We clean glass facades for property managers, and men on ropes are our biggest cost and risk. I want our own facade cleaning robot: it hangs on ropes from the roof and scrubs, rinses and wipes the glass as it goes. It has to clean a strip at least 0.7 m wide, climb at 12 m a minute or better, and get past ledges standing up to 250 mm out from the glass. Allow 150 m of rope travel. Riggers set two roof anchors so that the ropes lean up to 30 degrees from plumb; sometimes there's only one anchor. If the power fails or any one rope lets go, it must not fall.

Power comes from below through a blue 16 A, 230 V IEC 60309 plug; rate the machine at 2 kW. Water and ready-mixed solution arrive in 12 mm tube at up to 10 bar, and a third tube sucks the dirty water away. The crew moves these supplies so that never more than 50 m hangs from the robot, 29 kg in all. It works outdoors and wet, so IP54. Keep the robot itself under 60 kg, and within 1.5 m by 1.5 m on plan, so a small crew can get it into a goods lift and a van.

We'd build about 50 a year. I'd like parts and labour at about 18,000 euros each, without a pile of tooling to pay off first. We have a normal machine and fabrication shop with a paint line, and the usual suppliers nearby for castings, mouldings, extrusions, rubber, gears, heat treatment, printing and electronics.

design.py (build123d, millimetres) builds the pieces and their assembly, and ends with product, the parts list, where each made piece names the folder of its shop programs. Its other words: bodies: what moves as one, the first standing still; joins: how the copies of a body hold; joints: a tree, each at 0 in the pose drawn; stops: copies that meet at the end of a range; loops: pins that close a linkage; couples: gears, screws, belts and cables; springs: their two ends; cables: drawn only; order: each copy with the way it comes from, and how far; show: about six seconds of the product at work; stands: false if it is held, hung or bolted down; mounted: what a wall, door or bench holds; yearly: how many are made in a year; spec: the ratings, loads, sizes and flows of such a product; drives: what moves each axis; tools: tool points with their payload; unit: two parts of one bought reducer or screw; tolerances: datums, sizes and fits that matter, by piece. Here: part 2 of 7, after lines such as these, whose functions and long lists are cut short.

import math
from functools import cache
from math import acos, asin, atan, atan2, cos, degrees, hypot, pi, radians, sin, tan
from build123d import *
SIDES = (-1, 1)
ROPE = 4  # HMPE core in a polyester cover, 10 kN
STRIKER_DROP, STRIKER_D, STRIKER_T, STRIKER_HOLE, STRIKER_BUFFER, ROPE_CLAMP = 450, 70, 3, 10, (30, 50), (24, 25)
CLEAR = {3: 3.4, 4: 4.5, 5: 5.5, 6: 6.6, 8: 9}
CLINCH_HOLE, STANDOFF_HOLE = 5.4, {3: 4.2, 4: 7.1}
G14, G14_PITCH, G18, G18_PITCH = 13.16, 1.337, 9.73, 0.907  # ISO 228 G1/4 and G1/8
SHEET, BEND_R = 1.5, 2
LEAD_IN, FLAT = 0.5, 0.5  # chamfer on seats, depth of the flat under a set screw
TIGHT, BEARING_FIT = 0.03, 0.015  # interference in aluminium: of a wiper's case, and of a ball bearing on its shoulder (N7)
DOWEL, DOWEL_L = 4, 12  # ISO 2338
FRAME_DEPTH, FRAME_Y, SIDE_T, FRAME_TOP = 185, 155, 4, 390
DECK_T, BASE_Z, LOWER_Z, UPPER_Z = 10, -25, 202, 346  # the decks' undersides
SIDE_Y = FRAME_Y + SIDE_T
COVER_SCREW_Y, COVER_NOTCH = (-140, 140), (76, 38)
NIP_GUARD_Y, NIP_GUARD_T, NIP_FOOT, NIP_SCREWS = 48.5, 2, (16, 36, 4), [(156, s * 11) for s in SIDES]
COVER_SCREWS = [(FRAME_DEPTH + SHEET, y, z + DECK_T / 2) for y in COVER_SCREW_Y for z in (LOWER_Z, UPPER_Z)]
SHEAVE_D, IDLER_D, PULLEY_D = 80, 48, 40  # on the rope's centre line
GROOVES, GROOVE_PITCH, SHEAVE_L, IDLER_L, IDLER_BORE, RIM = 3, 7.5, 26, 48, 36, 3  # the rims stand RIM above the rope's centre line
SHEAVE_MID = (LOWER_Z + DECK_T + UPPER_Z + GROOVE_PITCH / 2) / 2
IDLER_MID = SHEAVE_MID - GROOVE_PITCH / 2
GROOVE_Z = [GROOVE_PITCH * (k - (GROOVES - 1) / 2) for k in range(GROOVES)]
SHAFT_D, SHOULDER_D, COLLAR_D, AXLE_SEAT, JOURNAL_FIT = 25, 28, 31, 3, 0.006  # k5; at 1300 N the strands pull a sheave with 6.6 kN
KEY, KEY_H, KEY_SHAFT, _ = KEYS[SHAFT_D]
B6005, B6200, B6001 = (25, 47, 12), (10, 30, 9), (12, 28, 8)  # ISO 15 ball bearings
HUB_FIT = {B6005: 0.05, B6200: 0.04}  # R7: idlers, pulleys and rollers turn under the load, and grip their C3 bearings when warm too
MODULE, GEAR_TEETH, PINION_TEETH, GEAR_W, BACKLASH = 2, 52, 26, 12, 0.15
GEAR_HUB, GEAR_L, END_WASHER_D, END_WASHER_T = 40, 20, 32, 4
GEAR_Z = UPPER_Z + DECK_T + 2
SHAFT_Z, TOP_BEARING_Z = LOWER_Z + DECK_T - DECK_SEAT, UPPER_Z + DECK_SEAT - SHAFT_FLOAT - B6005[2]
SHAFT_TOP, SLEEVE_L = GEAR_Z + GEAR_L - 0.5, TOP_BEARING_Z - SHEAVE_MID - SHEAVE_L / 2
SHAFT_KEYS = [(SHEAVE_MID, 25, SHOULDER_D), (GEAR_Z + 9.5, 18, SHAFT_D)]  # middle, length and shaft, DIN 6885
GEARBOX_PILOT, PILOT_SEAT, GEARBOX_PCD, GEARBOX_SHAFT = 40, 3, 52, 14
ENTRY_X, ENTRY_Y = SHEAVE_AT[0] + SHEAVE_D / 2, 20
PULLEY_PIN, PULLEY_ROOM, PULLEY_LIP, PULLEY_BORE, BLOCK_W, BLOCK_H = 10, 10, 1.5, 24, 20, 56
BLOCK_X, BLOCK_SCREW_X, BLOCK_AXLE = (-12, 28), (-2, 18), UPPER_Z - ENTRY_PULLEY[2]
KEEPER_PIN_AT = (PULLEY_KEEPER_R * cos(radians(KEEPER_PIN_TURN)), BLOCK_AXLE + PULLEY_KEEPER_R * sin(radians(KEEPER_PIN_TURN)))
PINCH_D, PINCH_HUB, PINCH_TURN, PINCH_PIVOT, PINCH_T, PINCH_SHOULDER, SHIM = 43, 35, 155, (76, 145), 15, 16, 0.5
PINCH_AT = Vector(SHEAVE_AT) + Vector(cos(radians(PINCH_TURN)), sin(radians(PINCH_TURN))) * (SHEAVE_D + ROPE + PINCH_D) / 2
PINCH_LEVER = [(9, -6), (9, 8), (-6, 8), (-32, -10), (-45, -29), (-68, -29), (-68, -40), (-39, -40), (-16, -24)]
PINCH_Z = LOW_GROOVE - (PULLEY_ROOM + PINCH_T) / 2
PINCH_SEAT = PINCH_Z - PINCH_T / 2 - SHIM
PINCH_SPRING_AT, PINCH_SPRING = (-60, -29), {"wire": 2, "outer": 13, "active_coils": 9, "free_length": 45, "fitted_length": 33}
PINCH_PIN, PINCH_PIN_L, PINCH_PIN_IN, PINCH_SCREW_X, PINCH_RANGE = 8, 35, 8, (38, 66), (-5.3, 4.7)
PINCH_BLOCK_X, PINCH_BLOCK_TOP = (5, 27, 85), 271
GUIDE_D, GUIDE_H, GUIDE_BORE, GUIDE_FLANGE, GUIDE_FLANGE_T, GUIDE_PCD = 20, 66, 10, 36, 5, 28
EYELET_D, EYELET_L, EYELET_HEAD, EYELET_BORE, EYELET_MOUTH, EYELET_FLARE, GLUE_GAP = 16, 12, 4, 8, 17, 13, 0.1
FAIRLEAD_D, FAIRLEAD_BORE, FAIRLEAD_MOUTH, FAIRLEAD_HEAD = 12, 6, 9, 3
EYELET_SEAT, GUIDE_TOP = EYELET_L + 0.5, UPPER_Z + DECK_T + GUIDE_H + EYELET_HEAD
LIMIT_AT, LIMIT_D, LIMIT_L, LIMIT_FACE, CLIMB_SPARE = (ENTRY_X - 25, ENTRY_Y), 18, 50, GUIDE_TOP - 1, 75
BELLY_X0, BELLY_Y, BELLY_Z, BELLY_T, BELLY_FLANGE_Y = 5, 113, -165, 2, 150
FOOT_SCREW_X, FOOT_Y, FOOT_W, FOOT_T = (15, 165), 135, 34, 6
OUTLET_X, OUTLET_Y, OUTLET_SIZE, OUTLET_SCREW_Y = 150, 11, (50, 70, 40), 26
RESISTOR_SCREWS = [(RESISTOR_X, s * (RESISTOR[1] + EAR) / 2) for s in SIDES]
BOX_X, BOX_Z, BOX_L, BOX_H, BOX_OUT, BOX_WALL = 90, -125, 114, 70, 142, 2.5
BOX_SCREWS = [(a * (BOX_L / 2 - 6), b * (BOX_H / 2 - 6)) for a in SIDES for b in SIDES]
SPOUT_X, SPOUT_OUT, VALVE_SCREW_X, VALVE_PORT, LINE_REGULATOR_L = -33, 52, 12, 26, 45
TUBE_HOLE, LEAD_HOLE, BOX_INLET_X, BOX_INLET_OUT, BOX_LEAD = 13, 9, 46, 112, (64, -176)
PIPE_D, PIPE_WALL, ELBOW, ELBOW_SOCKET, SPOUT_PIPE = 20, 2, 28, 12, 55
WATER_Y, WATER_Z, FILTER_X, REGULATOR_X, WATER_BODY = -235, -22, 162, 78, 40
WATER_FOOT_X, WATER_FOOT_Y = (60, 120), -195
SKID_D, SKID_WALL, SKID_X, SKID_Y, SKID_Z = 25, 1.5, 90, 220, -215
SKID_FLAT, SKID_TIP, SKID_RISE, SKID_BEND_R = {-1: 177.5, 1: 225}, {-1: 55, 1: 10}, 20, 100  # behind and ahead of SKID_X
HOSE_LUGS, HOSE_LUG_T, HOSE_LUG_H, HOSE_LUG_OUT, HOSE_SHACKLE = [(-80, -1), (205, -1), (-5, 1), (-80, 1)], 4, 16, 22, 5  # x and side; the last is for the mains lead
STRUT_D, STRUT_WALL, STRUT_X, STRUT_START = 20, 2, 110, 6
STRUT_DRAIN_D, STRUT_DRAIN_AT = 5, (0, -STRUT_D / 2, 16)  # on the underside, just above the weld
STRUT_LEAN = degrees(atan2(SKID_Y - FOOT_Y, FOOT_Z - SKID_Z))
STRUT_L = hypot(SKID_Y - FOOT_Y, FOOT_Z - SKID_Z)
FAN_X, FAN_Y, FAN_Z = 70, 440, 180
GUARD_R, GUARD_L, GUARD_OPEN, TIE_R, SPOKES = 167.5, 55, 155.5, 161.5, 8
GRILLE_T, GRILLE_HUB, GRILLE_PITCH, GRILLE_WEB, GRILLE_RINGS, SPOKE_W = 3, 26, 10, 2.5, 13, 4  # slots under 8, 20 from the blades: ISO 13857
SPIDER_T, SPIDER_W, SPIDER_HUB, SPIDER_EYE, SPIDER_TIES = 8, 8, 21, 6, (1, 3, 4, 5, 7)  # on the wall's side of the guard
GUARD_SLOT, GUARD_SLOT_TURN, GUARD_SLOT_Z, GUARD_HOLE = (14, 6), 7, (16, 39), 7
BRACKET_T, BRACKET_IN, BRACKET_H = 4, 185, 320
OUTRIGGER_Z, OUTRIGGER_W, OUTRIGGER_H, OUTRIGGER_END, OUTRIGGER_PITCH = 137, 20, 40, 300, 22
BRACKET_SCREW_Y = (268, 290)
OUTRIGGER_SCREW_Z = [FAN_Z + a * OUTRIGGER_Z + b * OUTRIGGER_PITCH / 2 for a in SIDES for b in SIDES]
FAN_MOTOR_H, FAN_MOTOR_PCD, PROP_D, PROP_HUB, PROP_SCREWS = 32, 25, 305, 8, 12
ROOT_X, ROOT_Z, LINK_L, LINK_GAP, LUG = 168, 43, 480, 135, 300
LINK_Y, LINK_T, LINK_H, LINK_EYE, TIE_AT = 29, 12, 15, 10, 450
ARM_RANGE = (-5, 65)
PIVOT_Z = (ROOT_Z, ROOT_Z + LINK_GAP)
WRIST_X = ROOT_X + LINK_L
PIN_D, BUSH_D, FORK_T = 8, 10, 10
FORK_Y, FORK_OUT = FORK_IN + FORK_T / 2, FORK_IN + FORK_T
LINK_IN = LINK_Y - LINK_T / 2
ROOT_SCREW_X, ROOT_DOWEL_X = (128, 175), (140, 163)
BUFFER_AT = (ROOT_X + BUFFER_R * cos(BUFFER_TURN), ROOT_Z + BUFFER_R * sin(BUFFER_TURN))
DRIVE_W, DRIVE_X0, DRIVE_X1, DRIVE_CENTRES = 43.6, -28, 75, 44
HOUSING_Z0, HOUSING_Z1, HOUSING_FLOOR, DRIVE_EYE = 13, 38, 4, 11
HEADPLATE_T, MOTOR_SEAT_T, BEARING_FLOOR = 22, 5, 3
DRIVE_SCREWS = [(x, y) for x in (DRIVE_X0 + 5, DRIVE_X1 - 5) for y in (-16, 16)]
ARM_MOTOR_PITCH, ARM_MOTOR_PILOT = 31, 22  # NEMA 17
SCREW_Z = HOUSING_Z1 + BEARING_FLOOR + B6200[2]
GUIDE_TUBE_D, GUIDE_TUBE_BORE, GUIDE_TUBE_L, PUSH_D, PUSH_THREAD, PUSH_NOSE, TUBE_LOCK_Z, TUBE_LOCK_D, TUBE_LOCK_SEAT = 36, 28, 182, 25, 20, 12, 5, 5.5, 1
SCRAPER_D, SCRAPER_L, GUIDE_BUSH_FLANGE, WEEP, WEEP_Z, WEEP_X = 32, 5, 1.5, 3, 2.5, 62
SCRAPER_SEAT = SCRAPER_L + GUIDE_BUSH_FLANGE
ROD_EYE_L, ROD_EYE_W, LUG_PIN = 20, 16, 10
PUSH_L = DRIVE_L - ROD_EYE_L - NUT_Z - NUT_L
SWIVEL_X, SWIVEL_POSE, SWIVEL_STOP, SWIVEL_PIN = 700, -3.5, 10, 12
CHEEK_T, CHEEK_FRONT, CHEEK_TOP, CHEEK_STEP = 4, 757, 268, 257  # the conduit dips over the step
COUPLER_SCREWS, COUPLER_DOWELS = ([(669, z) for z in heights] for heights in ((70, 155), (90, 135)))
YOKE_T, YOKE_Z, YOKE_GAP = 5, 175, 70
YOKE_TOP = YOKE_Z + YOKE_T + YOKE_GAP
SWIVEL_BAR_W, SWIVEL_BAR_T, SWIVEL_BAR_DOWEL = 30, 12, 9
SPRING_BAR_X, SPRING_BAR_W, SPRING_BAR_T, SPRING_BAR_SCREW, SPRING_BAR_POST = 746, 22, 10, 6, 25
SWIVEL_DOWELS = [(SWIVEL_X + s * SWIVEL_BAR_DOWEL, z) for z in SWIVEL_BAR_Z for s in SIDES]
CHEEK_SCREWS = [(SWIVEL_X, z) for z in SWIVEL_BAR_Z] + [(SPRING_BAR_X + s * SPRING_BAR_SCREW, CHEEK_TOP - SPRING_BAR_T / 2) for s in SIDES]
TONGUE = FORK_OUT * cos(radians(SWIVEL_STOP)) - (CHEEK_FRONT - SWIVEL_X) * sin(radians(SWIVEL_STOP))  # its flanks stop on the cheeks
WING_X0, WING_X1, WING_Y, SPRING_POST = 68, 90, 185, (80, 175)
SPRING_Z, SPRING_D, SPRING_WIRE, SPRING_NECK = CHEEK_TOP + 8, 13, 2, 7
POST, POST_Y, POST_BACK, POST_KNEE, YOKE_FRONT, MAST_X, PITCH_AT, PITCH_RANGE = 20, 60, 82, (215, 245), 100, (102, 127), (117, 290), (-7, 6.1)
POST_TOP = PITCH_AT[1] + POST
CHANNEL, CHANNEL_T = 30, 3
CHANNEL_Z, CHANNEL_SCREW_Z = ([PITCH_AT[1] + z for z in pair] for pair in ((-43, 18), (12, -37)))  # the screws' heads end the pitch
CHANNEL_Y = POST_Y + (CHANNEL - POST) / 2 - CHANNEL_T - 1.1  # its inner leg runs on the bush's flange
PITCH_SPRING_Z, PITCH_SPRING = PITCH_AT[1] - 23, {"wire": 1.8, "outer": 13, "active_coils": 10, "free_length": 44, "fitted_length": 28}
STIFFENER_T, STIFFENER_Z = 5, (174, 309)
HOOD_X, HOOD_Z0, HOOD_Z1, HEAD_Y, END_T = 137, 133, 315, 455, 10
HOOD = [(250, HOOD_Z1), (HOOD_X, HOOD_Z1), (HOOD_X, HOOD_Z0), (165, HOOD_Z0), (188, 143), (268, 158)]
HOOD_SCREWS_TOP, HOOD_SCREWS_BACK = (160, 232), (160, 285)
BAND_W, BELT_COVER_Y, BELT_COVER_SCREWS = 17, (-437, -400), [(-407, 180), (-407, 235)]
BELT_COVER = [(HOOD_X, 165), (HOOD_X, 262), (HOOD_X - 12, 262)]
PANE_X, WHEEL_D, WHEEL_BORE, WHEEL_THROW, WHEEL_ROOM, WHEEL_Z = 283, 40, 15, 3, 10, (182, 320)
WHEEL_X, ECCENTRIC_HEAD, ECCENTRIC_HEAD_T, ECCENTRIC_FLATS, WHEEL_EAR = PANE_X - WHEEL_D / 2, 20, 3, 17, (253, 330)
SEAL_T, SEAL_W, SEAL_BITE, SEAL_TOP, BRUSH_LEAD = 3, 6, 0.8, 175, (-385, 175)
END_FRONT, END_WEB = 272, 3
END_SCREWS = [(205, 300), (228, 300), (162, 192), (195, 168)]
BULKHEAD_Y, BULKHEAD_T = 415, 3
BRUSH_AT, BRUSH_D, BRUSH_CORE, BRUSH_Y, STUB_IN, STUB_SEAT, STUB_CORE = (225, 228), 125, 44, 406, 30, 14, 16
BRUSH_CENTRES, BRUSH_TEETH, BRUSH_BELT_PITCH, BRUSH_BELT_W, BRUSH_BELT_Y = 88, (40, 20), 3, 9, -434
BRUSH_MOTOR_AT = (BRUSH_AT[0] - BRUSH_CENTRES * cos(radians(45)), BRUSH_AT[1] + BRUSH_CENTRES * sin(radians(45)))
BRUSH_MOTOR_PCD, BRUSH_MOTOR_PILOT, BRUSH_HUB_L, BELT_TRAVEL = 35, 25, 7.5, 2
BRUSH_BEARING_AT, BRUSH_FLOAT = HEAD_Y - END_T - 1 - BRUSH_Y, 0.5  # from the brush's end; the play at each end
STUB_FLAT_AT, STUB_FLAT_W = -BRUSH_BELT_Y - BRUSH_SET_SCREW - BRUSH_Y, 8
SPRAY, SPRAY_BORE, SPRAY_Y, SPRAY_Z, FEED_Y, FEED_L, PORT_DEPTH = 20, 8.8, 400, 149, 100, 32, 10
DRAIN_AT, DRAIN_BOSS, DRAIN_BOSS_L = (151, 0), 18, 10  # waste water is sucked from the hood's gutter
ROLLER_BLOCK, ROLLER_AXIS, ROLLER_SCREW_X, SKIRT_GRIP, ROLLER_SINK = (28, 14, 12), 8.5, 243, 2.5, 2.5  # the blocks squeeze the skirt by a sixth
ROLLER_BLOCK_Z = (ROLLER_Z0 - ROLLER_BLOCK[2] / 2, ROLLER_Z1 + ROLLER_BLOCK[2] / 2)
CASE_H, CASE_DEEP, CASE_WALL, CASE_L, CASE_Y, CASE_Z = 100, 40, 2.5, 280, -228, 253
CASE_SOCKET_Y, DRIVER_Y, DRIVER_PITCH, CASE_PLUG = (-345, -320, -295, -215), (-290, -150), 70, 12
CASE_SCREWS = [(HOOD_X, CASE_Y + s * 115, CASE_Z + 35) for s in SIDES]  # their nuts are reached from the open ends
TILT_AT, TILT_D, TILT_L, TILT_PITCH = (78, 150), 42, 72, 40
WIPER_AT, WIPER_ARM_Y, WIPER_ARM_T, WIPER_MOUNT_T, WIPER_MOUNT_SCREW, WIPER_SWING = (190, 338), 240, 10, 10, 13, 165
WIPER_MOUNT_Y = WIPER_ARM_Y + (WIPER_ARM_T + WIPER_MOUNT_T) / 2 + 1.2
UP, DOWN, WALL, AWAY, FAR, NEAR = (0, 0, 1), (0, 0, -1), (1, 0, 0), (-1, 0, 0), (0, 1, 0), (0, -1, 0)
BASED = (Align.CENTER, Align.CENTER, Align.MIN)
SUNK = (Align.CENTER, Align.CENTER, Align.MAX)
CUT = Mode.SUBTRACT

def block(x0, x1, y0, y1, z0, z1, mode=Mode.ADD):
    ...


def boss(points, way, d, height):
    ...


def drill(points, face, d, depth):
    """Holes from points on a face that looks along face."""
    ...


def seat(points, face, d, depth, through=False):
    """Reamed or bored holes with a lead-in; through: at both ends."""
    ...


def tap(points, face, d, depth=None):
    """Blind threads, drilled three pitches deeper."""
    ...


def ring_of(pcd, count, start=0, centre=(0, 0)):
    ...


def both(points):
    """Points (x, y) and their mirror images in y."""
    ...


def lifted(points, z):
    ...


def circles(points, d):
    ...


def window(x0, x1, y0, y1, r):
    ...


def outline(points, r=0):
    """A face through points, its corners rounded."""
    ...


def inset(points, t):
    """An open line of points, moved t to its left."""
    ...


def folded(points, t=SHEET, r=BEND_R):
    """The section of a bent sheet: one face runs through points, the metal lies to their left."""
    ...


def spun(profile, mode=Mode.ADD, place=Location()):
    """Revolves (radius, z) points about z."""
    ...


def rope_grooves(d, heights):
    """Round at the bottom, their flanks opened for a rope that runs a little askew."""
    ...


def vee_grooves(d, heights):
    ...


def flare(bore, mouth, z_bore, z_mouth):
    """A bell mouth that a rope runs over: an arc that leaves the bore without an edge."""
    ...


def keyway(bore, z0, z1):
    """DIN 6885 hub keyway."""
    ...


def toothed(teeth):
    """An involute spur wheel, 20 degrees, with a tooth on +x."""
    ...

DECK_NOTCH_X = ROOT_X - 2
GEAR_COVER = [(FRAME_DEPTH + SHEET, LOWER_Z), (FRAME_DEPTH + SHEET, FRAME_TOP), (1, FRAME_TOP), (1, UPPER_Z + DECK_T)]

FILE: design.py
def make_gear_cover():  # keeps fingers from gears, sheaves and ropes
    with BuildPart() as cover:
        extrude(Plane.XZ * folded(GEAR_COVER), FRAME_Y - 0.5, both=True)
        drill(lifted(both([(ENTRY_X, ENTRY_Y)]), FRAME_TOP), UP, GUIDE_D + 1, SHEET)
        drill(lifted(both([LIMIT_AT]), FRAME_TOP), UP, LIMIT_D + 0.3, SHEET)
        drill(COVER_SCREWS, WALL, CLEAR[4], SHEET)
        block(FRAME_DEPTH, FRAME_DEPTH + SHEET, -COVER_NOTCH[0] / 2, COVER_NOTCH[0] / 2, LOWER_Z, LOWER_Z + COVER_NOTCH[1], CUT)  # the upper links swing up into it
    return cover.part


def make_nip_guard():
    """Stands on the lower deck at z = 0 and walls off the notches of deck and cover; its back leans as the links do when they are up."""
    front, high, (foot_l, foot_w, foot_t) = FRAME_DEPTH - 0.5, COVER_NOTCH[1] - DECK_T, NIP_FOOT
    slope = tan(radians(ARM_RANGE[1]))
    with BuildPart() as guard:
        for wall, mode in ((NIP_GUARD_T, Mode.ADD), (0, CUT)):
            back, top = DECK_NOTCH_X - wall / sin(atan(slope)), high + wall
            with BuildSketch(Plane.XZ):
                add(outline([(back, 0), (front, 0), (front, top), (back + top / slope, top)]))
            extrude(amount=NIP_GUARD_Y - NIP_GUARD_T + wall, both=True, mode=mode)
        block(DECK_NOTCH_X - foot_l, DECK_NOTCH_X, -foot_w / 2, foot_w / 2, 0, foot_t)
        drill(lifted(NIP_SCREWS, foot_t), UP, CLEAR[4], foot_t)
    return guard.part


def make_striker_plate():
    return sleeve(STRIKER_HOLE, STRIKER_D, STRIKER_T)


# ---------------------------------------------------------------- rope climbers

def make_traction_sheave():
    with BuildPart() as sheave:
        Cylinder(SHEAVE_D / 2 + RIM, SHEAVE_L)
        vee_grooves(SHEAVE_D, GROOVE_Z)
        seat([(0, 0, SHEAVE_L / 2)], UP, SHOULDER_D, SHEAVE_L, True)
        drill(lifted(ring_of(52, 6, 30), SHEAVE_L / 2), UP, 13, SHEAVE_L)
        keyway(SHOULDER_D, -SHEAVE_L / 2, SHEAVE_L / 2)
    return sheave.part


def make_idler_sheave():
    with BuildPart() as idler:
        Cylinder(IDLER_D / 2 + RIM, IDLER_L)
        rope_grooves(IDLER_D, GROOVE_Z)
        Cylinder(IDLER_BORE / 2, IDLER_L, mode=CUT)
        for s in SIDES:
            seat([(0, 0, s * IDLER_L / 2)], (0, 0, s), B6005[1] - HUB_FIT[B6005], B6005[2])
    return idler.part


# The shaft's lengths from its lower end, as (diameter, from, to): journal, collar, sheave seat, journal, gear seat
SHAFT_ENDS = [z - SHAFT_Z for z in (SHAFT_Z, SHAFT_Z + B6005[2], SHEAVE_MID - SHEAVE_L / 2, TOP_BEARING_Z - 0.5, TOP_BEARING_Z + B6005[2], SHAFT_TOP)]
SHAFT_STEPS = list(zip((SHAFT_D + JOURNAL_FIT, COLLAR_D, SHOULDER_D - 0.02, SHAFT_D + JOURNAL_FIT, SHAFT_D - 0.02), SHAFT_ENDS, SHAFT_ENDS[1:]))


def make_sheave_shaft():
    skin, top = [(d / 2, z) for d, *ends in SHAFT_STEPS for z in ends], SHAFT_ENDS[-1]
    first, last = skin[0][0], skin[-1][0]
    with BuildPart() as shaft:
        spun([(0, 0), (first - 0.5, 0), (first, 0.5), *skin[1:-1], (last, top - 0.5), (last - 0.5, top), (0, top)])
        tap([(0, 0, top)], UP, 5)
        for z, length, d in SHAFT_KEYS:
            with BuildSketch(Plane((d / 2 - KEY_SHAFT, 0, z - SHAFT_Z), UP, WALL)):
                SlotOverall(length, KEY)
            extrude(amount=KEY, mode=CUT)
    return shaft.part


def make_idler_axle():
    r, foot = SHAFT_D / 2 - 0.01, SHOULDER_D / 2 - 0.02
    shoulder, top = IDLER_MID - IDLER_L / 2 - LOWER_Z - DECK_T, UPPER_Z - LOWER_Z - DECK_T + AXLE_SEAT
    with BuildPart() as axle:
        spun([(0, -AXLE_SEAT), (foot - 0.5, -AXLE_SEAT), (foot, 0.5 - AXLE_SEAT), (foot, shoulder), (r, shoulder), (r, top - 0.5), (r - 0.5, top), (0, top)])
        tap([(0, 0, top)], UP, 5, 15)
        tap([(0, 0, -AXLE_SEAT)], DOWN, 5, 15)
    return axle.part


def sleeve(bore, d, length):
    with BuildPart() as tube:
        Cylinder(d / 2, length, align=BASED)
        Cylinder(bore / 2, length, align=BASED, mode=CUT)
    return tube.part


def make_sheave_sleeve():
    return sleeve(SHOULDER_D + 0.2, COLLAR_D, SLEEVE_L)


def make_gear_spacer():
    return sleeve(SHAFT_D + 0.2, SHOULDER_D, GEAR_Z - TOP_BEARING_Z - B6005[2])


def make_idler_sleeve():
    return sleeve(SHAFT_D + 0.2, SHOULDER_D, UPPER_Z - IDLER_MID - IDLER_L / 2)


def make_idler_spacer():
    return sleeve(SHAFT_D + 0.2, SHOULDER_D, IDLER_L - 2 * B6005[2])


def make_sheave_gear():
    with BuildPart() as gear:
        extrude(toothed(GEAR_TEETH), GEAR_W)
        boss([(0, 0, 0)], UP, GEAR_HUB, GEAR_L)
        seat([(0, 0, GEAR_L)], UP, SHAFT_D, GEAR_L, True)
        drill(lifted(ring_of(66, 6, 30), GEAR_W), UP, 22, GEAR_W)
        keyway(SHAFT_D, 0, GEAR_L)
    return gear.part


def make_gear_washer():
    return sleeve(CLEAR[5], END_WASHER_D, END_WASHER_T)


def make_climber_pinion():
    with BuildPart() as pinion:
        extrude(toothed(PINION_TEETH), GEAR_W)
        seat([(0, 0, GEAR_W)], UP, GEARBOX_SHAFT, GEAR_W, True)
        keyway(GEARBOX_SHAFT, 0, GEAR_W)
    return pinion.part


def roller(d):
    """Its 6200 bearing goes in from below, against the lip."""
    half = B6200[2] / 2
    with BuildPart() as hub:
        boss([(0, 0, -half)], UP, d, 2 * half + PULLEY_LIP)
        seat([(0, 0, -half)], DOWN, B6200[1] - HUB_FIT[B6200], B6200[2])
        drill([(0, 0, half)], DOWN, PULLEY_BORE, PULLEY_LIP)
    return hub.part


def make_guide_pulley():
    with BuildPart() as pulley:
        add(roller(PULLEY_D + 2 * RIM))
        rope_grooves(PULLEY_D, [0])
    return pulley.part


def make_pinch_roller():
    """Its rim is as wide as the rope, and runs in the sheave's lowest groove."""
    hub, rim, half = PINCH_HUB / 2 - 1, PINCH_D / 2, ROPE / 2
    with BuildPart() as pinch:
        add(roller(PINCH_HUB))
        spun([(hub, -half), (rim, -half), (rim, half), (hub, half)])
    return pinch.part


def make_pinch_lever():
    """The pin in its tail guides the spring, and ends the lever's travel."""
    with BuildPart() as lever:
        with BuildSketch():
            add(outline(PINCH_LEVER, 2))
            circles([tuple(PINCH_AT - Vector(PINCH_PIVOT))[:2]], 8)
        extrude(amount=PINCH_T / 2, both=True)
        seat([(0, 0, PINCH_T / 2)], UP, PULLEY_PIN, PINCH_T, True)
        seat([(*PINCH_SPRING_AT, 0)], FAR, PINCH_PIN, PINCH_PIN_IN)
    return lever.part


def pinch_block(side):
    (x0, x1, x2), z0 = PINCH_BLOCK_X, LOWER_Z + DECK_T
    pocket = PINCH_SPRING_AT[1] + PINCH_SPRING["fitted_length"] + PINCH_T / 2
    with BuildPart() as bar:
        extrude(Plane.XZ * outline([(x0, z0), (x2, z0), (x2, PINCH_SEAT), (x1, PINCH_SEAT), (x1, PINCH_BLOCK_TOP), (x0, PINCH_BLOCK_TOP)], 1), PINCH_T / 2, both=True)
        drill([(PINCH_PIVOT[0] + PINCH_SPRING_AT[0], -side * PINCH_T / 2, PINCH_Z)], (0, -side, 0), PINCH_SPRING["outer"] + 0.5, pocket)
        tap([(PINCH_PIVOT[0], 0, PINCH_SEAT)], UP, 8)
        tap([(x, 0, z0) for x in PINCH_SCREW_X], DOWN, 5)
    return bar.part


def make_near_pinch_block():
    return pinch_block(-1)


def make_far_pinch_block():
    return pinch_block(1)


def coil(spring):  # drawn as a plain tube
    return sleeve(spring["outer"] - 2 * spring["wire"], spring["outer"], spring["fitted_length"])


def make_pinch_spring():
    return coil(PINCH_SPRING)


def make_pulley_block():
    """Either face takes a pulley; x runs toward the keeper."""
    with BuildPart() as bar:
        block(*BLOCK_X, -BLOCK_W / 2, BLOCK_W / 2, 0, BLOCK_H)
        tap([(x, 0, 0) for x in BLOCK_SCREW_X], DOWN, 5)
        drill([(0, BLOCK_W / 2, BLOCK_AXLE)], FAR, 8, BLOCK_W)
        seat([(KEEPER_PIN_AT[0], BLOCK_W / 2, KEEPER_PIN_AT[1])], FAR, DOWEL, BLOCK_W, True)
    return bar.part


def make_rope_guide():
    r, bore, flange = GUIDE_D / 2, GUIDE_BORE / 2, GUIDE_FLANGE / 2
    with BuildPart() as guide:
        spun([(bore, 0), (flange, 0), (flange, GUIDE_FLANGE_T), (r, GUIDE_FLANGE_T), (r, GUIDE_H - 0.3), (r - 0.3, GUIDE_H), (bore, GUIDE_H)])
        seat([(0, 0, GUIDE_H)], UP, EYELET_D, EYELET_SEAT)
        drill(lifted(ring_of(GUIDE_PCD, 3, 60), 0), DOWN, CLEAR[4], GUIDE_FLANGE_T)
    return guide.part


def make_guide_eyelet():
    bore, r = EYELET_BORE / 2, (EYELET_D - GLUE_GAP) / 2
    with BuildPart() as eyelet:
        spun([(bore, -EYELET_L), (r - 0.5, -EYELET_L), (r, 0.5 - EYELET_L), (r, 0), (GUIDE_D / 2, 0), (GUIDE_D / 2, EYELET_HEAD), (bore, EYELET_HEAD)])
        flare(EYELET_BORE, EYELET_MOUTH, EYELET_HEAD - EYELET_FLARE, EYELET_HEAD)
        flare(EYELET_BORE, GUIDE_BORE, 2 - EYELET_L, -EYELET_L)
    return eyelet.part


def make_fairlead():
    bore, r, waist = FAIRLEAD_BORE / 2, (FAIRLEAD_D - GLUE_GAP) / 2, (FAIRLEAD_HEAD - DECK_T) / 2
    with BuildPart() as bush:
        spun([(bore, -DECK_T), (r - 0.5, -DECK_T), (r, 1 - DECK_T), (r, 0), (8, 0), (8, FAIRLEAD_HEAD), (bore, FAIRLEAD_HEAD)])
        for end in (-DECK_T, FAIRLEAD_HEAD):
            flare(FAIRLEAD_BORE, FAIRLEAD_MOUTH, waist, end)
    return bush.part


# ---------------------------------------------------------------- underside

BELLY = [(BELLY_Y, BELLY_Z), (BELLY_Y, BASE_Z - BELLY_T), (BELLY_FLANGE_Y, BASE_Z - BELLY_T)]
BELLY = [(-y, z) for y, z in BELLY[::-1]] + BELLY
REGULATOR_BRACKET = [(WATER_Y + WATER_BODY / 2, WATER_Z + WATER_BODY / 2), (WATER_Y + WATER_BODY / 2, BOX_Z + BOX_H / 2), (WATER_FOOT_Y + 10, BOX_Z + BOX_H / 2)]


def make_belly():
    with BuildPart() as belly:
        extrude(Plane.YZ.offset(BELLY_X0) * folded(BELLY, BELLY_T), FRAME_DEPTH - BELLY_X0)
        drill(lifted(both([(x, FOOT_Y - 3) for x in FOOT_SCREW_X]), BASE_Z), UP, CLEAR[6] + 0.4, BELLY_T)
        drill(lifted(both([(OUTLET_X, OUTLET_Y)]), BELLY_Z), DOWN, 18, BELLY_T)
        drill(lifted(both([(OUTLET_X, OUTLET_SCREW_Y)]), BELLY_Z), DOWN, CLEAR[4], BELLY_T)
        drill(lifted(RESISTOR_SCREWS, BELLY_Z), DOWN, CLEAR[4], BELLY_T)
        for s in SIDES:
            face = (0, s, 0)
            drill([(BOX_X + x, s * BELLY_Y, BOX_Z + z) for x, z in BOX_SCREWS], face, CLEAR[4], BELLY_T)
            drill([(BOX_X + a * VALVE_SCREW_X, s * BELLY_Y, BOX_Z) for a in SIDES], face, CLEAR[4], BELLY_T)
            drill([(BOX_X, s * BELLY_Y, BOX_Z + 24)], face, LEAD_HOLE, BELLY_T)  # the far valve's lead
    return belly.part


def make_belly_back():
    y, z0 = BELLY_Y - BELLY_T, BELLY_Z + BELLY_T
    with BuildPart() as back:
        extrude(Plane.YZ * outline([(-y, z0), (y, z0), (y, BASE_Z - 5), (-y, BASE_Z - 5)], BEND_R + 0.5), BELLY_T)
    return back.part


def make_rope_outlet():
    with BuildPart() as outlet:
        Box(*OUTLET_SIZE, align=SUNK)
        seat(lifted(both([(0, OUTLET_Y)]), 0), UP, FAIRLEAD_D, OUTLET_SIZE[2], True)
        tap(lifted(both([(0, OUTLET_SCREW_Y)]), 0), UP, 4, 14)
    return outlet.part


def valve_box(side):
    """Open toward the belly, which closes it; side is the way it stands out."""
    floor, spout = -BOX_H / 2, (SPOUT_X, side * SPOUT_OUT)
    with BuildPart() as box:
        block(-BOX_L / 2, BOX_L / 2, 0, side * BOX_OUT, floor, -floor)
        fillet([e for e in box.edges() if abs(e.center().Y) > 1], 3)
        block(BOX_WALL - BOX_L / 2, BOX_L / 2 - BOX_WALL, 0, side * (BOX_OUT - BOX_WALL), floor + BOX_WALL, -floor - BOX_WALL, CUT)
        for x, z in BOX_SCREWS:
            block(x - 4.5, x + 4.5, 0, side * 16, z - 4.5, z + 4.5)
        drill([(x, 0, z) for x, z in BOX_SCREWS], (0, -side, 0), 3.2, 13)
        boss([(*spout, floor)], DOWN, PIPE_D - 0.2, ELBOW_SOCKET + 1)
        drill([(*spout, floor + BOX_WALL)], UP, 14, ELBOW_SOCKET + 1 + BOX_WALL)
        if side < 0:  # it carries the regulator, whose tube comes in from above
            feet = [(x - BOX_X, WATER_FOOT_Y + BELLY_Y, -floor) for x in WATER_FOOT_X]
            boss(feet, DOWN, 10, 15)
            drill(feet, UP, 3.2, 13)
            drill([(BOX_INLET_X - BOX_X, WATER_Y + BELLY_Y, -floor)], UP, TUBE_HOLE, BOX_WALL)
            drill([(BOX_LEAD[0] - BOX_X, BOX_LEAD[1] + BELLY_Y, -floor)], UP, LEAD_HOLE, BOX_WALL)
        else:
            drill([(BOX_L / 2, BOX_INLET_OUT, 0)], WALL, TUBE_HOLE, BOX_WALL)
    return box.part


def make_near_valve_box():
    return valve_box(-1)


def make_far_valve_box():
    return valve_box(1)


def make_regulator_bracket():
    wall, foot = REGULATOR_BRACKET[1]
    with BuildPart() as bracket:
        extrude(Plane.YZ.offset(50) * folded(REGULATOR_BRACKET, BELLY_T), 132)
        drill([(x, WATER_FOOT_Y, foot) for x in WATER_FOOT_X], DOWN, CLEAR[4], BELLY_T)
        drill([(x + s * 12, wall, WATER_Z + 12) for x in (REGULATOR_X, FILTER_X) for s in SIDES], NEAR, CLEAR[4] + 0.5, BELLY_T)
    return bracket.part


def make_spout_pipe():
    return sleeve(PIPE_D - 2 * PIPE_WALL, PIPE_D, SPOUT_PIPE)


def skid_end(side):
    """Where a skid's turned-up tip begins, and the way it points."""
    rise = radians(SKID_RISE)
    return Vector(side * (SKID_FLAT[side] + SKID_BEND_R * sin(rise)), 0, SKID_BEND_R * (1 - cos(rise))), Vector(side * cos(rise), 0, sin(rise))


def make_skid():
    with BuildPart() as skid:
        with BuildLine() as path:
            Line((-SKID_FLAT[-1], 0, 0), (SKID_FLAT[1], 0, 0))
            for s in SIDES:
                start, way = skid_end(s)
                TangentArc((s * SKID_FLAT[s], 0, 0), start, tangent=(s, 0, 0))
                Line(start, start + way * SKID_TIP[s])
        with BuildSketch(Plane(start + way * SKID_TIP[1], z_dir=way)):
            Circle(SKID_D / 2)
            Circle(SKID_D / 2 - SKID_WALL, mode=CUT)
        sweep(path=path.wire())
    return skid.part


def make_skid_strut():
    """Along z from the skid's centre line, coped to it; mitred to the foot bar."""
    with BuildPart() as strut:
        with Locations((0, 0, STRUT_START)):
            Cylinder(STRUT_D / 2, STRUT_L + 10, align=BASED)
            Cylinder(STRUT_D / 2 - STRUT_WALL, STRUT_L + 10, align=BASED, mode=CUT)
        Cylinder(SKID_D / 2, 2 * STRUT_D, rotation=(0, 90, 0), mode=CUT)
        with Locations(Location((0, 0, STRUT_L), (-STRUT_LEAN, 0, 0))):
            Box(60, 60, 40, align=BASED, mode=CUT)
        drill([STRUT_DRAIN_AT], NEAR, STRUT_DRAIN_D, 2 * STRUT_WALL)
    return strut.part


def make_foot_bar():
    with BuildPart() as bar:
        with BuildSketch():
            RectangleRounded(2 * STRUT_X + 40, FOOT_W, 6)
            circles([(x - SKID_X, -3) for x in FOOT_SCREW_X], CLEAR[6] + 0.4)
            circles([(s * STRUT_X, 0) for s in SIDES], 6)  # vent the struts
        extrude(amount=FOOT_T)
    return bar.part


def make_hose_lug():
    """Along x from the skid's centre line, coped to it."""
    with BuildPart() as lug:
        with BuildSketch():
            SlotCenterPoint((HOSE_LUG_OUT / 2, 0), (0, 0), HOSE_LUG_H)
            Circle(SKID_D / 2, mode=CUT)
            circles([(HOSE_LUG_OUT, 0)], CLEAR[HOSE_SHACKLE])
        extrude(amount=HOSE_LUG_T / 2, both=True)
    return lug.part


# ---------------------------------------------------------------- fans

TIES = ring_of(2 * TIE_R, SPOKES)
BRACKET_SCREWS = [(y - FAN_Y, z - FAN_Z) for y in BRACKET_SCREW_Y for z in OUTRIGGER_SCREW_Z]
GUARD_SLOTS = [(a + s * GUARD_SLOT_TURN, z) for a in (90, 270) for s in SIDES for z in GUARD_SLOT_Z]  # angle and depth
GUARD_HOLES = [(a, GUARD_SLOT_Z[1]) for a in (30, 330)]


def make_outrigger():
    heights = [s * OUTRIGGER_PITCH / 2 for s in SIDES]
    with BuildPart() as bar:
        block(0, OUTRIGGER_W, 0, OUTRIGGER_END - SIDE_Y, -OUTRIGGER_H / 2, OUTRIGGER_H / 2)
        tap([(OUTRIGGER_W / 2, 0, z) for z in heights], NEAR, 6, 18)
        drill([(0, y - SIDE_Y, z) for y in BRACKET_SCREW_Y for z in heights], AWAY, 5, OUTRIGGER_W)
        drill([(0, y, 0) for y in (42, 74)], AWAY, 22, OUTRIGGER_W)
    return bar.part


def make_fan_bracket():
    with BuildPart() as bracket:
        with BuildSketch():
            Circle(GUARD_R)
            with Locations((-BRACKET_IN / 2, 0)):
                RectangleRounded(BRACKET_IN, BRACKET_H, 4)
            Circle(GUARD_OPEN, mode=CUT)
            circles(TIES, CLEAR[4])
            circles(BRACKET_SCREWS, CLEAR[5])
        extrude(amount=-BRACKET_T)
    return bracket.part


def make_fan_grille():
    with BuildSketch() as sector:
        for k in range(GRILLE_RINGS, 0, -1):
            Circle(GRILLE_HUB + k * GRILLE_PITCH - GRILLE_WEB)
            Circle(GRILLE_HUB + (k - 1) * GRILLE_PITCH, mode=CUT)
        with PolarLocations(0, SPOKES // 2, angular_range=180):
            Rectangle(2 * GUARD_R, SPOKE_W, mode=CUT)
    with BuildPart() as grille:
        with BuildSketch():
            Circle(GUARD_R)
            add(sector.sketch, mode=CUT)
            circles([(0, 0)], 10)
            circles(TIES, CLEAR[4])
            circles(ring_of(FAN_MOTOR_PCD, 4), CLEAR[3])
        extrude(amount=GRILLE_T)
    return grille.part


def make_motor_spider():  # carries the fan motor, so that the grille is only a guard
    eyes = [TIES[k] for k in SPIDER_TIES]
    with BuildPart() as spider:
        with BuildSketch():
            Circle(SPIDER_HUB)
            with Locations(*[Rot(0, 0, 360 * k / SPOKES) for k in SPIDER_TIES]):
                Rectangle(TIE_R, SPIDER_W, align=(Align.MIN, Align.CENTER))
            with Locations(*eyes):
                Circle(SPIDER_EYE)
        extrude(amount=SPIDER_T)
        fillet(spider.edges().filter_by(Axis.Z).filter_by(lambda e: abs(hypot(e.center().X, e.center().Y) - SPIDER_HUB) < 0.1), 4)
        drill([(0, 0, SPIDER_T)], UP, 10, SPIDER_T)
        drill(lifted(eyes, SPIDER_T), UP, CLEAR[4], SPIDER_T)
        drill(lifted(ring_of(FAN_MOTOR_PCD, 4), SPIDER_T), UP, CLEAR[3], SPIDER_T)
    return spider.part

def make_guard_ring():
    def skin(angle, z):
        way = Vector(cos(radians(angle)), sin(radians(angle)), 0)
        return Plane(way * (GUARD_R + 1) + Vector(0, 0, z), Vector(UP).cross(way), way)

    with BuildPart() as ring:
        add(sleeve(2 * (GUARD_R - SHEET), 2 * GUARD_R, GUARD_L))
        with BuildSketch(*[skin(*place) for place in GUARD_SLOTS]):
            SlotOverall(*GUARD_SLOT)
        with BuildSketch(*[skin(*place) for place in GUARD_HOLES]):
            Circle(GUARD_HOLE / 2)
        extrude(amount=-5, mode=CUT)
    return ring.part


# ---------------------------------------------------------------- arm

def make_root_plate():
    x0, x1, z0 = ROOT_SCREW_X[0] - 8, FRAME_DEPTH, BASE_Z + DECK_T
    with BuildPart() as plate:
        with BuildSketch(Plane.XZ):
            add(outline([(x0, z0), (x1, z0), (x1, 110), (x1 + 18, 128), (x1 + 18, 152), (x1, 170), (x1, LOWER_Z), (x0, LOWER_Z)], 2))
            window(x0 + 11, ROOT_X - 14, 15, 172, 8)
            circles([BUFFER_AT], 6)
        extrude(amount=FORK_T / 2, both=True)
        seat([(ROOT_X, FORK_T / 2, z) for z in PIVOT_Z], FAR, PIN_D, FORK_T, True)
        tap([(x, 0, LOWER_Z) for x in ROOT_SCREW_X], UP, 5)
        seat([(x, 0, LOWER_Z) for x in ROOT_DOWEL_X], UP, DOWEL, DOWEL_L / 2 + 1)
        tap([(x, 0, z0) for x in ROOT_SCREW_X], DOWN, 5)
    return plate.part


def link(cross, cross_eye):
    """A flat link with a bush seat at each end, and a hole for the piece that ties it to its twin."""
    with BuildPart() as bar:
        with BuildSketch(Plane.XZ):
            with Locations((LINK_L / 2, 0)):
                Rectangle(LINK_L, LINK_H)
            with Locations((0, 0), (LINK_L, 0)):
                Circle(LINK_EYE)
            if cross_eye:
                with Locations((cross, 0)):
                    RectangleRounded(cross_eye + 8, cross_eye, 4)
            circles([(cross, 0)], CLEAR[5])
        extrude(amount=LINK_T / 2, both=True)
        seat([(x, LINK_T / 2, 0) for x in (0, LINK_L)], FAR, BUSH_D, LINK_T, True)
    return bar.part


def make_upper_link():
    return link(LUG, 24)


def make_lower_link():
    return link(TIE_AT, 0)


def clip_pin(span):
    r, groove = PIN_D / 2 - 0.02, span + 0.2
    with BuildPart() as pin:
        spun([(0, 2.5), (5.5, 2.5), (6, 2), (6, 0), (r, 0), (r, -groove), (3, -groove), (3, -groove - 0.8), (r, -groove - 0.8), (r, -groove - 2.5), (r - 0.5, -groove - 3), (0, -groove - 3)])
    return pin.part


def make_link_pin():
    return clip_pin(2 * FORK_OUT)


def tie_pin(d, length, thread):
    r, z = d / 2 - 0.02, length / 2
    with BuildPart() as pin:
        spun([(0, -z), (r - 0.4, -z), (r, 0.4 - z), (r, z - 0.4), (r - 0.4, z), (0, z)])
        for s in SIDES:
            tap([(0, 0, s * z)], (0, 0, s), thread)
    return pin.part


def make_cross_pin():
    return tie_pin(LUG_PIN, 2 * LINK_IN, 5)


def make_lug_spacer():
    return sleeve(LUG_PIN + 0.2, 15, LINK_IN - ROD_EYE_W / 2 - 1.2)


def make_drive_housing():
    with BuildPart() as housing:
        with BuildSketch(Plane.XY.offset(HOUSING_Z0)):
            with Locations(((DRIVE_X0 + DRIVE_X1) / 2, 0)):
                RectangleRounded(DRIVE_X1 - DRIVE_X0, DRIVE_W, 3)
        extrude(amount=HOUSING_Z1 - HOUSING_Z0)
        block(-DRIVE_EYE, DRIVE_EYE, -DRIVE_W / 2, DRIVE_W / 2, -DRIVE_EYE, HOUSING_Z0)
        with BuildSketch(Plane.XY.offset(HOUSING_Z1)):
            with Locations((DRIVE_CENTRES / 2 + 0.5, 0)):
                RectangleRounded(DRIVE_CENTRES + 40, DRIVE_W - 5, 6.5)
        extrude(amount=HOUSING_Z0 + HOUSING_FLOOR - HOUSING_Z1, mode=CUT)
        seat([(0, DRIVE_W / 2, 0)], FAR, BUSH_D, DRIVE_W, True)
        drill(lifted(DRIVE_SCREWS, HOUSING_Z1), UP, CLEAR[4], HOUSING_Z1 - HOUSING_Z0)
        drill([(WEEP_X, 0, HOUSING_Z0)], DOWN, WEEP, HOUSING_FLOOR)
    return housing.part


MOTOR_STEP_X = DRIVE_CENTRES - 22.5
WEEP_SLOT, WEEP_SLOT_X = (12, 5, 9.5), (GUIDE_TUBE_D / 2 + MOTOR_STEP_X) / 2  # length, width and depth
ARM_MOTOR_SCREWS = [(DRIVE_CENTRES + a * ARM_MOTOR_PITCH / 2, b * ARM_MOTOR_PITCH / 2) for a in SIDES for b in SIDES]


def make_drive_plate():
    with BuildPart() as plate:
        with BuildSketch():
            with Locations(((DRIVE_X0 + DRIVE_X1) / 2, 0)):
                RectangleRounded(DRIVE_X1 - DRIVE_X0, DRIVE_W, 3)
        extrude(amount=HEADPLATE_T)
        block(MOTOR_STEP_X, DRIVE_X1, -DRIVE_W, DRIVE_W, MOTOR_SEAT_T, HEADPLATE_T, CUT)
        seat([(0, 0, HEADPLATE_T)], UP, GUIDE_TUBE_D, HEADPLATE_T - BEARING_FLOOR - B6200[2])
        seat([(0, 0, BEARING_FLOOR + B6200[2])], UP, B6200[1] - BEARING_FIT, B6200[2])
        drill([(0, 0, 0)], DOWN, 24, BEARING_FLOOR)
        drill([(DRIVE_CENTRES, 0, 0)], DOWN, ARM_MOTOR_PILOT + 1, MOTOR_SEAT_T)
        drill(lifted(ARM_MOTOR_SCREWS, 0), DOWN, 3.9, MOTOR_SEAT_T)  # room to set the belt
        drill(lifted(DRIVE_SCREWS, 0), DOWN, 4, HEADPLATE_T)
        drill([(DRIVE_X0, 0, SCREW_Z - HOUSING_Z1 + TUBE_LOCK_Z)], AWAY, 5, -DRIVE_X0)
        with BuildSketch(Plane.XY.offset(HEADPLATE_T)), Locations((WEEP_SLOT_X, 0)):  # lays the tube's weep hole open
            SlotOverall(*WEEP_SLOT[:2])
        extrude(amount=-WEEP_SLOT[2], mode=CUT)
    return plate.part


def make_guide_tube():
    """It holds the screw's bearing down. It is bonded into its seat, the weep hole left clear; a set screw in its wall clocks and locks it."""
    r, bore = GUIDE_TUBE_D / 2 - 0.03, GUIDE_TUBE_BORE / 2
    with BuildPart() as tube:
        spun([(bore, 0), (r - 0.5, 0), (r, 0.5), (r, GUIDE_TUBE_L - 0.5), (r - 0.5, GUIDE_TUBE_L), (bore, GUIDE_TUBE_L)])
        seat([(0, 0, GUIDE_TUBE_L)], UP, SCRAPER_D, SCRAPER_SEAT)
        drill([(-GUIDE_TUBE_D / 2, 0, TUBE_LOCK_Z)], AWAY, TUBE_LOCK_D, TUBE_LOCK_SEAT)
        drill([(GUIDE_TUBE_D / 2, 0, WEEP_Z)], WALL, WEEP, GUIDE_TUBE_D / 2)
    return tube.part


def make_push_tube():
    """Nut and eye are screwed in to their shoulders, with thread lock."""
    r = PUSH_D / 2 - 0.03
    with BuildPart() as tube:
        spun([(PUSH_THREAD / 2 - 0.5, 0), (r - 0.5, 0), (r, 0.5), (r, PUSH_L - 0.5), (r - 0.5, PUSH_L), (PUSH_THREAD / 2 - 0.5, PUSH_L)])
        drill([(0, 0, 0)], DOWN, PUSH_THREAD, PUSH_NOSE + 3)
        drill([(0, 0, PUSH_L)], UP, PUSH_THREAD, PUSH_NOSE + 3)
    return tube.part


def make_rod_eye():
    r, thread, neck = PUSH_D / 2, PUSH_THREAD / 2, -ROD_EYE_L
    with BuildPart() as eye:
        spun([(0, neck - PUSH_NOSE), (thread - 0.8, neck - PUSH_NOSE), (thread, neck - PUSH_NOSE + 0.8), (thread, neck - 2), (thread - 0.8, neck - 2),
              (thread - 0.8, neck), (r, neck), (r, 9), (r - 3, 12), (0, 12)])
        for s in SIDES:
            block(-r, r, s * ROD_EYE_W / 2, s * r, -12, 12, CUT)
        seat([(0, ROD_EYE_W / 2, 0)], FAR, LUG_PIN + 2, ROD_EYE_W, True)
    return eye.part


def make_wrist_coupler():
    with BuildPart() as coupler:
        with BuildSketch(Plane.XZ):
            add(outline([(-12, PIVOT_Z[0] - 13), (30, PIVOT_Z[0] - 13), (30, PIVOT_Z[1] + 13), (-12, PIVOT_Z[1] + 13)], 10))
            circles([(x - WRIST_X, z) for x, z in COUPLER_SCREWS], 5)
        extrude(amount=FORK_T / 2, both=True)
        seat([(0, FORK_T / 2, z) for z in PIVOT_Z], FAR, PIN_D, FORK_T, True)
        seat([(x - WRIST_X, FORK_T / 2, z) for x, z in COUPLER_DOWELS], FAR, DOWEL, FORK_T, True)
    return coupler.part


def make_wrist_cheek():
    back = WRIST_X + 12
    with BuildPart() as cheek:
        with BuildSketch(Plane.XZ):
            add(outline([(back, 45), (back + 25, 45), (CHEEK_FRONT, 160), (CHEEK_FRONT, CHEEK_TOP), (back + 73, CHEEK_TOP), (back + 62, CHEEK_STEP),
                         (back + 21, CHEEK_STEP), (back, 200)], 2))
            circles(COUPLER_SCREWS, CLEAR[5])
            circles(CHEEK_SCREWS, CLEAR[4])
        extrude(amount=CHEEK_T / 2, both=True)
        seat([(x, CHEEK_T / 2, z) for x, z in COUPLER_DOWELS + SWIVEL_DOWELS], FAR, DOWEL, CHEEK_T, True)
    return cheek.part


def make_swivel_bar():
    with BuildPart() as bar:
        Box(SWIVEL_BAR_W, 2 * FORK_OUT, SWIVEL_BAR_T)
        seat([(0, 0, SWIVEL_BAR_T / 2)], UP, SWIVEL_PIN + 2, SWIVEL_BAR_T, True)
        for s in SIDES:
            tap([(0, s * FORK_OUT, 0)], (0, s, 0), 4)
            seat([(a * SWIVEL_BAR_DOWEL, s * FORK_OUT, 0) for a in SIDES], (0, s, 0), DOWEL, DOWEL_L - CHEEK_T + 1)
    return bar.part


def make_spring_bar():
    with BuildPart() as bar:
        Box(SPRING_BAR_W, 2 * FORK_OUT, SPRING_BAR_T, align=SUNK)
        drill([(0, s * SPRING_BAR_POST, 0) for s in SIDES], UP, 4, SPRING_BAR_T)
        for s in SIDES:
            tap([(a * SPRING_BAR_SCREW, s * FORK_OUT, -SPRING_BAR_T / 2) for a in SIDES], (0, s, 0), 4)
    return bar.part


def spring_post(height):
    """The spring's eye lies round its neck, height above the seat."""
    with BuildPart() as post:
        spun([(2.25, 0), (5, 0), (5, height - 1.5), (SPRING_NECK / 2, height - 1.5), (SPRING_NECK / 2, height + 1.5), (2.25, height + 1.5)])
    return post.part


def make_short_spring_post():
    return spring_post(SPRING_Z - CHEEK_TOP)


def make_long_spring_post():
    return spring_post(SPRING_Z - YOKE_TOP - YOKE_T)


# ---------------------------------------------------------------- head

POST_X, PITCH_SPRING_X = (POST_BACK + YOKE_FRONT) / 2, HOOD_X - CHANNEL_T - PITCH_SPRING["fitted_length"]
POST_SCREWS = both([(POST_X, POST_Y)])
TILT_SCREWS = [(TILT_AT[0], TILT_AT[1] + s * TILT_PITCH / 2) for s in SIDES]
DRIVER_SCREW_Y = [y + s * DRIVER_PITCH / 2 for y in DRIVER_Y for s in SIDES]
WIPER_MOUNT_SCREWS = both([(WIPER_AT[0] + s * WIPER_MOUNT_SCREW, WIPER_MOUNT_Y) for s in SIDES])
END_MID = HEAD_Y - END_T / 2


def make_swivel_pin():
    return tie_pin(SWIVEL_PIN, YOKE_GAP, 6)


def make_yoke_plate():
    half = [(-14, 14), (30, TONGUE), (WING_X0, TONGUE), (WING_X0, WING_Y), (WING_X1, WING_Y), (WING_X1, POST_Y + 12), (YOKE_FRONT, POST_Y + 12)]
    with BuildPart() as plate:
        with BuildSketch():
            add(outline([(x, -y) for x, y in half] + half[::-1], 2))
            window(40, POST_BACK, -20, 20, 10)
            circles([(0, 0)], CLEAR[6])
            circles(POST_SCREWS, CLEAR[5])
            circles(both([SPRING_POST]), 4)
            circles(TILT_SCREWS, CLEAR[4])
        extrude(amount=YOKE_T)
    return plate.part


def make_yoke_post():
    """Its foot stands between the yoke plates; its mast rises in front of the upper one."""
    foot, (back, front) = YOKE_Z + YOKE_T, MAST_X
    pocket = front - PITCH_SPRING_X
    with BuildPart() as post:
        with BuildSketch(Plane.XZ):
            add(outline([(POST_BACK, foot), (YOKE_FRONT, foot), (YOKE_FRONT, POST_KNEE[0]), (front, POST_KNEE[1]), (front, POST_TOP), (back, POST_TOP), (back, YOKE_TOP), (POST_BACK, YOKE_TOP)], 1.5))
        extrude(amount=POST / 2, both=True)
        tap([(POST_X, 0, foot)], DOWN, 5, 12)
        tap([(POST_X, 0, YOKE_TOP)], UP, 5, 12)
        seat([(PITCH_AT[0], POST / 2, PITCH_AT[1])], FAR, BUSH_D, POST, True)
        for room, depth in ((3.5, pocket - 3), (0.5, pocket)):  # the spring leans in it
            drill([(front, 0, PITCH_SPRING_Z)], WALL, PITCH_SPRING["outer"] + room, depth)
    return post.part


def make_pitch_bracket():
    """A channel that runs along y; its back lies on the hood."""
    back, tip, half = HOOD_X, HOOD_X - CHANNEL, CHANNEL / 2
    leg = [(back, half), (tip, half), (tip, half - CHANNEL_T), (back - CHANNEL_T, half - CHANNEL_T)]
    middle = sum(CHANNEL_Z) / 2
    with BuildPart() as bracket:
        extrude(Plane.XZ * outline(leg + [(x, -z) for x, z in leg[::-1]]), CHANNEL_Z[1] - middle, both=True)
        drill([(back, z - middle, 0) for z in CHANNEL_SCREW_Z], WALL, CLEAR[5], CHANNEL_T)
        drill([(back, PITCH_SPRING_Z - middle, 0)], WALL, CLEAR[4], CHANNEL_T)
        seat([(PITCH_AT[0], PITCH_AT[1] - middle, half)], UP, PIN_D, CHANNEL, True)
    return bracket.part


def make_pitch_pin():
    return clip_pin(CHANNEL)


def make_pitch_spring():
    return coil(PITCH_SPRING)


def make_hood():
    with BuildPart() as hood:
        extrude(Plane.XZ * folded(HOOD), HEAD_Y, both=True)
        drill(lifted(both([(x, END_MID) for x in HOOD_SCREWS_TOP]) + WIPER_MOUNT_SCREWS, HOOD_Z1), UP, CLEAR[4], SHEET)
        drill([(HOOD_X, s * END_MID, z) for s in SIDES for z in HOOD_SCREWS_BACK], AWAY, CLEAR[4], SHEET)
        drill([(HOOD_X, y, CASE_Z) for y in DRIVER_SCREW_Y], AWAY, CLEAR[4], SHEET)
        drill([(HOOD_X, s * CHANNEL_Y, z) for s in SIDES for z in CHANNEL_SCREW_Z], AWAY, CLEAR[5], SHEET)
        drill([(HOOD_X, s * CHANNEL_Y, PITCH_SPRING_Z) for s in SIDES] + CASE_SCREWS, AWAY, CLEAR[4], SHEET)
        drill([(HOOD_X, *place) for place in BELT_COVER_SCREWS], AWAY, CLINCH_HOLE, SHEET)
        with BuildSketch(Plane.YZ.offset(HOOD_X)), Locations((BRUSH_BELT_Y + 9, BRUSH_AT[1])):  # the belt is inspected through it
            RectangleRounded(14, 50, 3)
        extrude(amount=SHEET, mode=CUT)
        drill([(HOOD_X, s * FEED_Y, SPRAY_Z) for s in SIDES], AWAY, 10, SHEET)
        drill([(HOOD_X, *BRUSH_LEAD)], AWAY, LEAD_HOLE, SHEET)  # the brush motor's lead
        drill([(*DRAIN_AT, HOOD_Z0)], DOWN, 10, SHEET)
    return hood.part


def make_drain_boss():  # welded under the gutter and tapped G1/8
    return sleeve(G18, DRAIN_BOSS, DRAIN_BOSS_L)


BAND = inset(HOOD, -SHEET)


def end_band(side):
    """Wraps the hood's end, which lies on y = 0."""
    y = -side * END_T / 2
    with BuildPart() as band:
        extrude(Plane.XZ * folded(BAND), BAND_W, dir=(0, -side, 0))
        drill([(x, y, HOOD_Z1 + SHEET) for x in HOOD_SCREWS_TOP], UP, CLEAR[4], SHEET)
        drill([(HOOD_X - SHEET, y, z) for z in HOOD_SCREWS_BACK], AWAY, CLEAR[4], SHEET)
    return band.part


def make_near_end_band():
    return end_band(-1)


def make_far_end_band():
    return end_band(1)


def make_belt_cover():
    with BuildPart() as cover:
        extrude(Plane.XZ.offset(-BELT_COVER_Y[1]) * folded(BELT_COVER), BELT_COVER_Y[1] - BELT_COVER_Y[0], dir=NEAR)
        drill([(HOOD_X, *place) for place in BELT_COVER_SCREWS], WALL, CLEAR[4], SHEET)
    return cover.part


def make_hood_stiffener():  # carries the brackets' moment to the hood's folds
    with BuildPart() as bar:
        block(0, STIFFENER_T, -POST / 2, POST / 2, *STIFFENER_Z)
        drill([(0, 0, z) for z in CHANNEL_SCREW_Z], AWAY, 5, STIFFENER_T)
        drill([(0, 0, PITCH_SPRING_Z)], AWAY, 4, STIFFENER_T)
    return bar.part


def end_outline(gap):
    """What fits inside the hood; gap is left along its underside."""
    top, floor = inset(HOOD, SHEET), inset(HOOD, SHEET + gap)
    return [(END_FRONT, 290), top[0], top[1], (top[2][0], floor[2][1]), *floor[3:], (END_FRONT, floor[-1][1] + 4)]


def end_plate(side):
    """Its outer face lies on y = 0; side is the end of the hood that it closes."""
    inner, into = -side * END_T, (0, -side, 0)
    roller_screws = [(ROLLER_SCREW_X, z) for z in ROLLER_BLOCK_Z]
    ear = [(END_FRONT, WHEEL_EAR[1]), WHEEL_EAR, (WHEEL_EAR[0], HOOD_Z1 - SHEET)]  # carries the upper wheel
    with BuildPart() as plate:
        extrude(Plane.XZ * outline(ear + end_outline(0.4)[2:], 3), END_T, dir=into)
        with BuildSketch(Plane.XZ.offset(-inner)):  # lightened from inside
            add(outline([(158, 206), (202, 206), (202, 284), (158, 284)], 7))
            add(outline([(210, 252), (250, 252), (250, 276), (210, 276)], 7))
        extrude(amount=END_T - END_WEB, dir=(0, side, 0), mode=CUT)
        seat([(BRUSH_AT[0], inner, BRUSH_AT[1])], into, B6001[1] - BEARING_FIT, B6001[2] - 1)
        drill([(BRUSH_AT[0], inner, BRUSH_AT[1])], into, 22, B6001[2])
        drill([(x, inner, z) for x, z in END_SCREWS], into, CLEAR[4], END_T)
        drill([(x, inner, z) for x, z in roller_screws], into, 4, END_T)
        drill([(WHEEL_X - WHEEL_THROW, inner, z) for z in WHEEL_Z], into, 5, END_T)
        tap([(x, inner / 2, HOOD_Z1 - SHEET) for x in HOOD_SCREWS_TOP], UP, 4)
        tap([(HOOD_X + SHEET, inner / 2, z) for z in HOOD_SCREWS_BACK], AWAY, 4)
    return plate.part


def make_near_end_plate():
    return end_plate(-1)


def make_far_end_plate():
    return end_plate(1)


def make_wheel_eccentric():
    """Along z from the end plate. It is turned by its flats, and its screw clamps it."""
    r, head, top = WHEEL_BORE / 2 - 0.03, ECCENTRIC_HEAD / 2, WHEEL_ROOM + ECCENTRIC_HEAD_T
    with BuildPart() as eccentric:
        spun([(0, 0), (r - 0.3, 0), (r, 0.3), (r, WHEEL_ROOM), (head, WHEEL_ROOM), (head, top), (0, top)])
        for s in SIDES:
            block(-head, head, s * ECCENTRIC_FLATS / 2, s * head, WHEEL_ROOM, top, CUT)
        drill([(-WHEEL_THROW, 0, top)], UP, CLEAR[5], top)
    return eccentric.part


def make_bulkhead():  # keeps the spray off belt and bearings
    with BuildPart() as plate:
        with BuildSketch(Plane.XZ):
            add(outline([(x + 0.5 * (x < 160), z - 0.5 * (z > 300)) for x, z in end_outline(1)], 3))
            circles([BRUSH_AT], STUB_SEAT + 2)
            for points, d in (([BRUSH_MOTOR_AT], BRUSH_MOTOR_PILOT + 0.5), (ring_of(BRUSH_MOTOR_PCD, 4, 0, BRUSH_MOTOR_AT), CLEAR[3])):
                with Locations(*points):  # the motor slides along the belt to tighten it
                    SlotCenterToCenter(BELT_TRAVEL, d, rotation=135, mode=CUT)
            circles(END_SCREWS, CLEAR[4])
        extrude(amount=BULKHEAD_T / 2, both=True)
    return plate.part


def make_gutter_seal():  # closes the gutter's end, and stands a little into the hood
    outer, inner = (inset([(HOOD_X, SEAL_TOP), *HOOD[2:]], SHEET + offset) for offset in (-SEAL_BITE, SEAL_W))
    with BuildPart() as seal:
        extrude(Plane.XZ * outline(outer + inner[::-1], BEND_R + SEAL_BITE), SEAL_T / 2, both=True)
    return seal.part


def make_brush_stub():
    """Along z from the brush's end. It slides out of its bearing by hand."""
    core, hub, journal = STUB_CORE / 2 - 0.02, STUB_SEAT / 2 - 0.01, B6001[0] / 2 - 0.005
    shoulder = BRUSH_BEARING_AT - BRUSH_FLOAT
    with BuildPart() as stub:
        spun([(0, -STUB_IN), (core - 0.8, -STUB_IN), (core, 0.8 - STUB_IN), (core, 0), (10, 0), (10, 3), (hub, 3), (hub, shoulder),
              (journal, shoulder), (journal, shoulder + B6001[2] - 0.5), (journal - 0.5, shoulder + B6001[2]), (0, shoulder + B6001[2])])
        drill([(STUB_CORE / 2, 0, -8)], WALL, 4, STUB_CORE)
        block(STUB_SEAT / 2 - FLAT, STUB_SEAT, -STUB_SEAT, STUB_SEAT, STUB_FLAT_AT - STUB_FLAT_W / 2, STUB_FLAT_AT + STUB_FLAT_W / 2, CUT)
    return stub.part
